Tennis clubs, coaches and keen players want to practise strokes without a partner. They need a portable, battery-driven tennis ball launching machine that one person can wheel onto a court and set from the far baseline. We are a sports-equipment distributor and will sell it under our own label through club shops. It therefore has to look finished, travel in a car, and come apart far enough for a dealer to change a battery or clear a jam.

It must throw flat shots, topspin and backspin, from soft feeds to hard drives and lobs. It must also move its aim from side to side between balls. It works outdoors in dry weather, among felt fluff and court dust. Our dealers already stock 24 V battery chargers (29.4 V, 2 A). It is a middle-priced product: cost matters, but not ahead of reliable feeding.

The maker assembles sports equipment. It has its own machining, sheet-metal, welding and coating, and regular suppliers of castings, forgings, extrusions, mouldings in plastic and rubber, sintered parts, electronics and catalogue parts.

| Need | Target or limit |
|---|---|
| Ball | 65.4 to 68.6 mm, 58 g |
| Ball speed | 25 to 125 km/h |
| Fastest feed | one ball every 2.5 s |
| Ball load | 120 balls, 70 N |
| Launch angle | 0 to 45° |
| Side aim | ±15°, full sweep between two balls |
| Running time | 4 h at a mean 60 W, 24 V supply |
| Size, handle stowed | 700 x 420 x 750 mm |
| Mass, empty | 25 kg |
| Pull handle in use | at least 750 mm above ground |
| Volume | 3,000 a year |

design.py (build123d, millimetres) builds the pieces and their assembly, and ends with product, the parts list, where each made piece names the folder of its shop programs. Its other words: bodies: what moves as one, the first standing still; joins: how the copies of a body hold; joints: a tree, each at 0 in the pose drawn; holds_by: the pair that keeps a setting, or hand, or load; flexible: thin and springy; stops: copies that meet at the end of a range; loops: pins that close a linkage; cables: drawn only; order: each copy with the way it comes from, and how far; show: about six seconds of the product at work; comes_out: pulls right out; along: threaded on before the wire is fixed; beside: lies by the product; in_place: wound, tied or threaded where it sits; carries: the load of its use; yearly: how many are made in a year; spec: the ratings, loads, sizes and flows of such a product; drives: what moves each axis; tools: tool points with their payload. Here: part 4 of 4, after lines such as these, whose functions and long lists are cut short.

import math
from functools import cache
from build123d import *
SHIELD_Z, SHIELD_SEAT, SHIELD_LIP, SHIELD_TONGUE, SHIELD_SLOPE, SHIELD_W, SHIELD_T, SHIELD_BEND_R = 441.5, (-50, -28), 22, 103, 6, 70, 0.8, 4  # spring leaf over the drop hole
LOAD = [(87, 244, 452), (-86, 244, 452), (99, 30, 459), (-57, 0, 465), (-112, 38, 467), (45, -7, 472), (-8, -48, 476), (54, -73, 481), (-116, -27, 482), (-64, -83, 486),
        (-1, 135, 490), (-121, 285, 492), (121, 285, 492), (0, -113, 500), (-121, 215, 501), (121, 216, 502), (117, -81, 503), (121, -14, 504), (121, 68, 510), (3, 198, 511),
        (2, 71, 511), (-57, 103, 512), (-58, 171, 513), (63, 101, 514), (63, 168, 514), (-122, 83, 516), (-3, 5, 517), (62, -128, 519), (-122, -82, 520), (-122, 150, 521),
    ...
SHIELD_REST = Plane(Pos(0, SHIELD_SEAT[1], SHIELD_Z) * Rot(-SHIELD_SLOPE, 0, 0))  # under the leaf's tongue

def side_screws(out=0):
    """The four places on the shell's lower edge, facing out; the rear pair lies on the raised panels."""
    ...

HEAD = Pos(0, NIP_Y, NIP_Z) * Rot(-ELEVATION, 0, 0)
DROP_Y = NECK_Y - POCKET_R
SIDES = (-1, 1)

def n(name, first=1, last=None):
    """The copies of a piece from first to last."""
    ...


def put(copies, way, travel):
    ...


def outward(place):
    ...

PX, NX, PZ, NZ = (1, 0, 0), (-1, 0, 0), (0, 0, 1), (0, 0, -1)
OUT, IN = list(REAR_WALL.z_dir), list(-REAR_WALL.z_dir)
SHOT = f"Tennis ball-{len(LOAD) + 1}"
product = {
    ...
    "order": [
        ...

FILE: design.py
        put(["@shell"], PZ, 340), *[put(n("Shell screw", 1 + k), outward(p), 20) for k, p in enumerate(side_screws())],
        put(["Feed disc-1"], PZ, 70), put(n("Screw M4x10", 10, 13), PZ, 60), put(["Stirrer-1"], PZ, 40), put(n("Washer M4", 6, 7), PZ, 30), put(n("Stirrer screw", 1, 2), PZ, 30),
        put(["@panel"], OUT, 60), put(n("Screw M4x8", 13, 16), OUT, 20),
        put(["Draw bar sleeves-1", "Draw bar handle-1"], OUT, 40), put(n("Screw M5x16", 9, 12), OUT, 30),
        put(["Axle-1"], PX, 380),
        *[put(copies, (s, 0, 0), 60) for k, s in enumerate(SIDES, 1) for copies in (n("Washer M12", k), n("Transport wheel", k) + n("Tyre", k), n("Large washer", 1 + k), n("Lock nut M8", 6 + k), n("Hub cap", k))],
        put(["@hopper"], PZ, 120), put([SHOT], -Plane(HEAD).y_dir, 260),
        *[put([copy], PZ, 300) for copy in n("Tennis ball", 1, len(LOAD))],
        put(["Remote-1"], PX, 50),
    ],
    "beside": ["Remote-1"],
    "show": [
        {"move": {"pan": -18, "elevation": -8, "lower wheel": 1080, "upper wheel": 1080, "feed": 45}, "seconds": 1.2},
        {"move": {"pan": 18, "elevation": 38, "lower wheel": 3600, "upper wheel": 3600, "feed": 150}, "seconds": 2.4},
        {"move": {"pan": 0, "elevation": 12, "lower wheel": 5400, "upper wheel": 5400, "feed": 225}, "seconds": 1.6},
        {"move": {"shot": 450, "lower wheel": 6480, "upper wheel": 6480, "feed": 270}, "seconds": 1, "steady": True},
    ],
    "spec": {"grams": 22500, "volts": 24, "watts": 60, "run_hours": 4,  # empty mass, and mean draw
             # The wheels' loads come together and last 3 ms: the two squeezes cancel in the head plate, and the robot's mass takes the recoil
             "loads": [*[{"on": f"Wheel core-{k}", "newtons": 660, "way": list((Plane(HEAD).y_dir + Plane(HEAD).z_dir * s).normalized())} for k, s in enumerate(SIDES, 1)],  # squeeze and recoil, 470 N each
                       {"on": "Shield-1", "newtons": 100, "way": list(NZ), "at": list(SHIELD_REST.from_local_coords((0, DROP_Y - SHIELD_SEAT[1], SHIELD_T)))}]},  # a hand that clears a jam
}
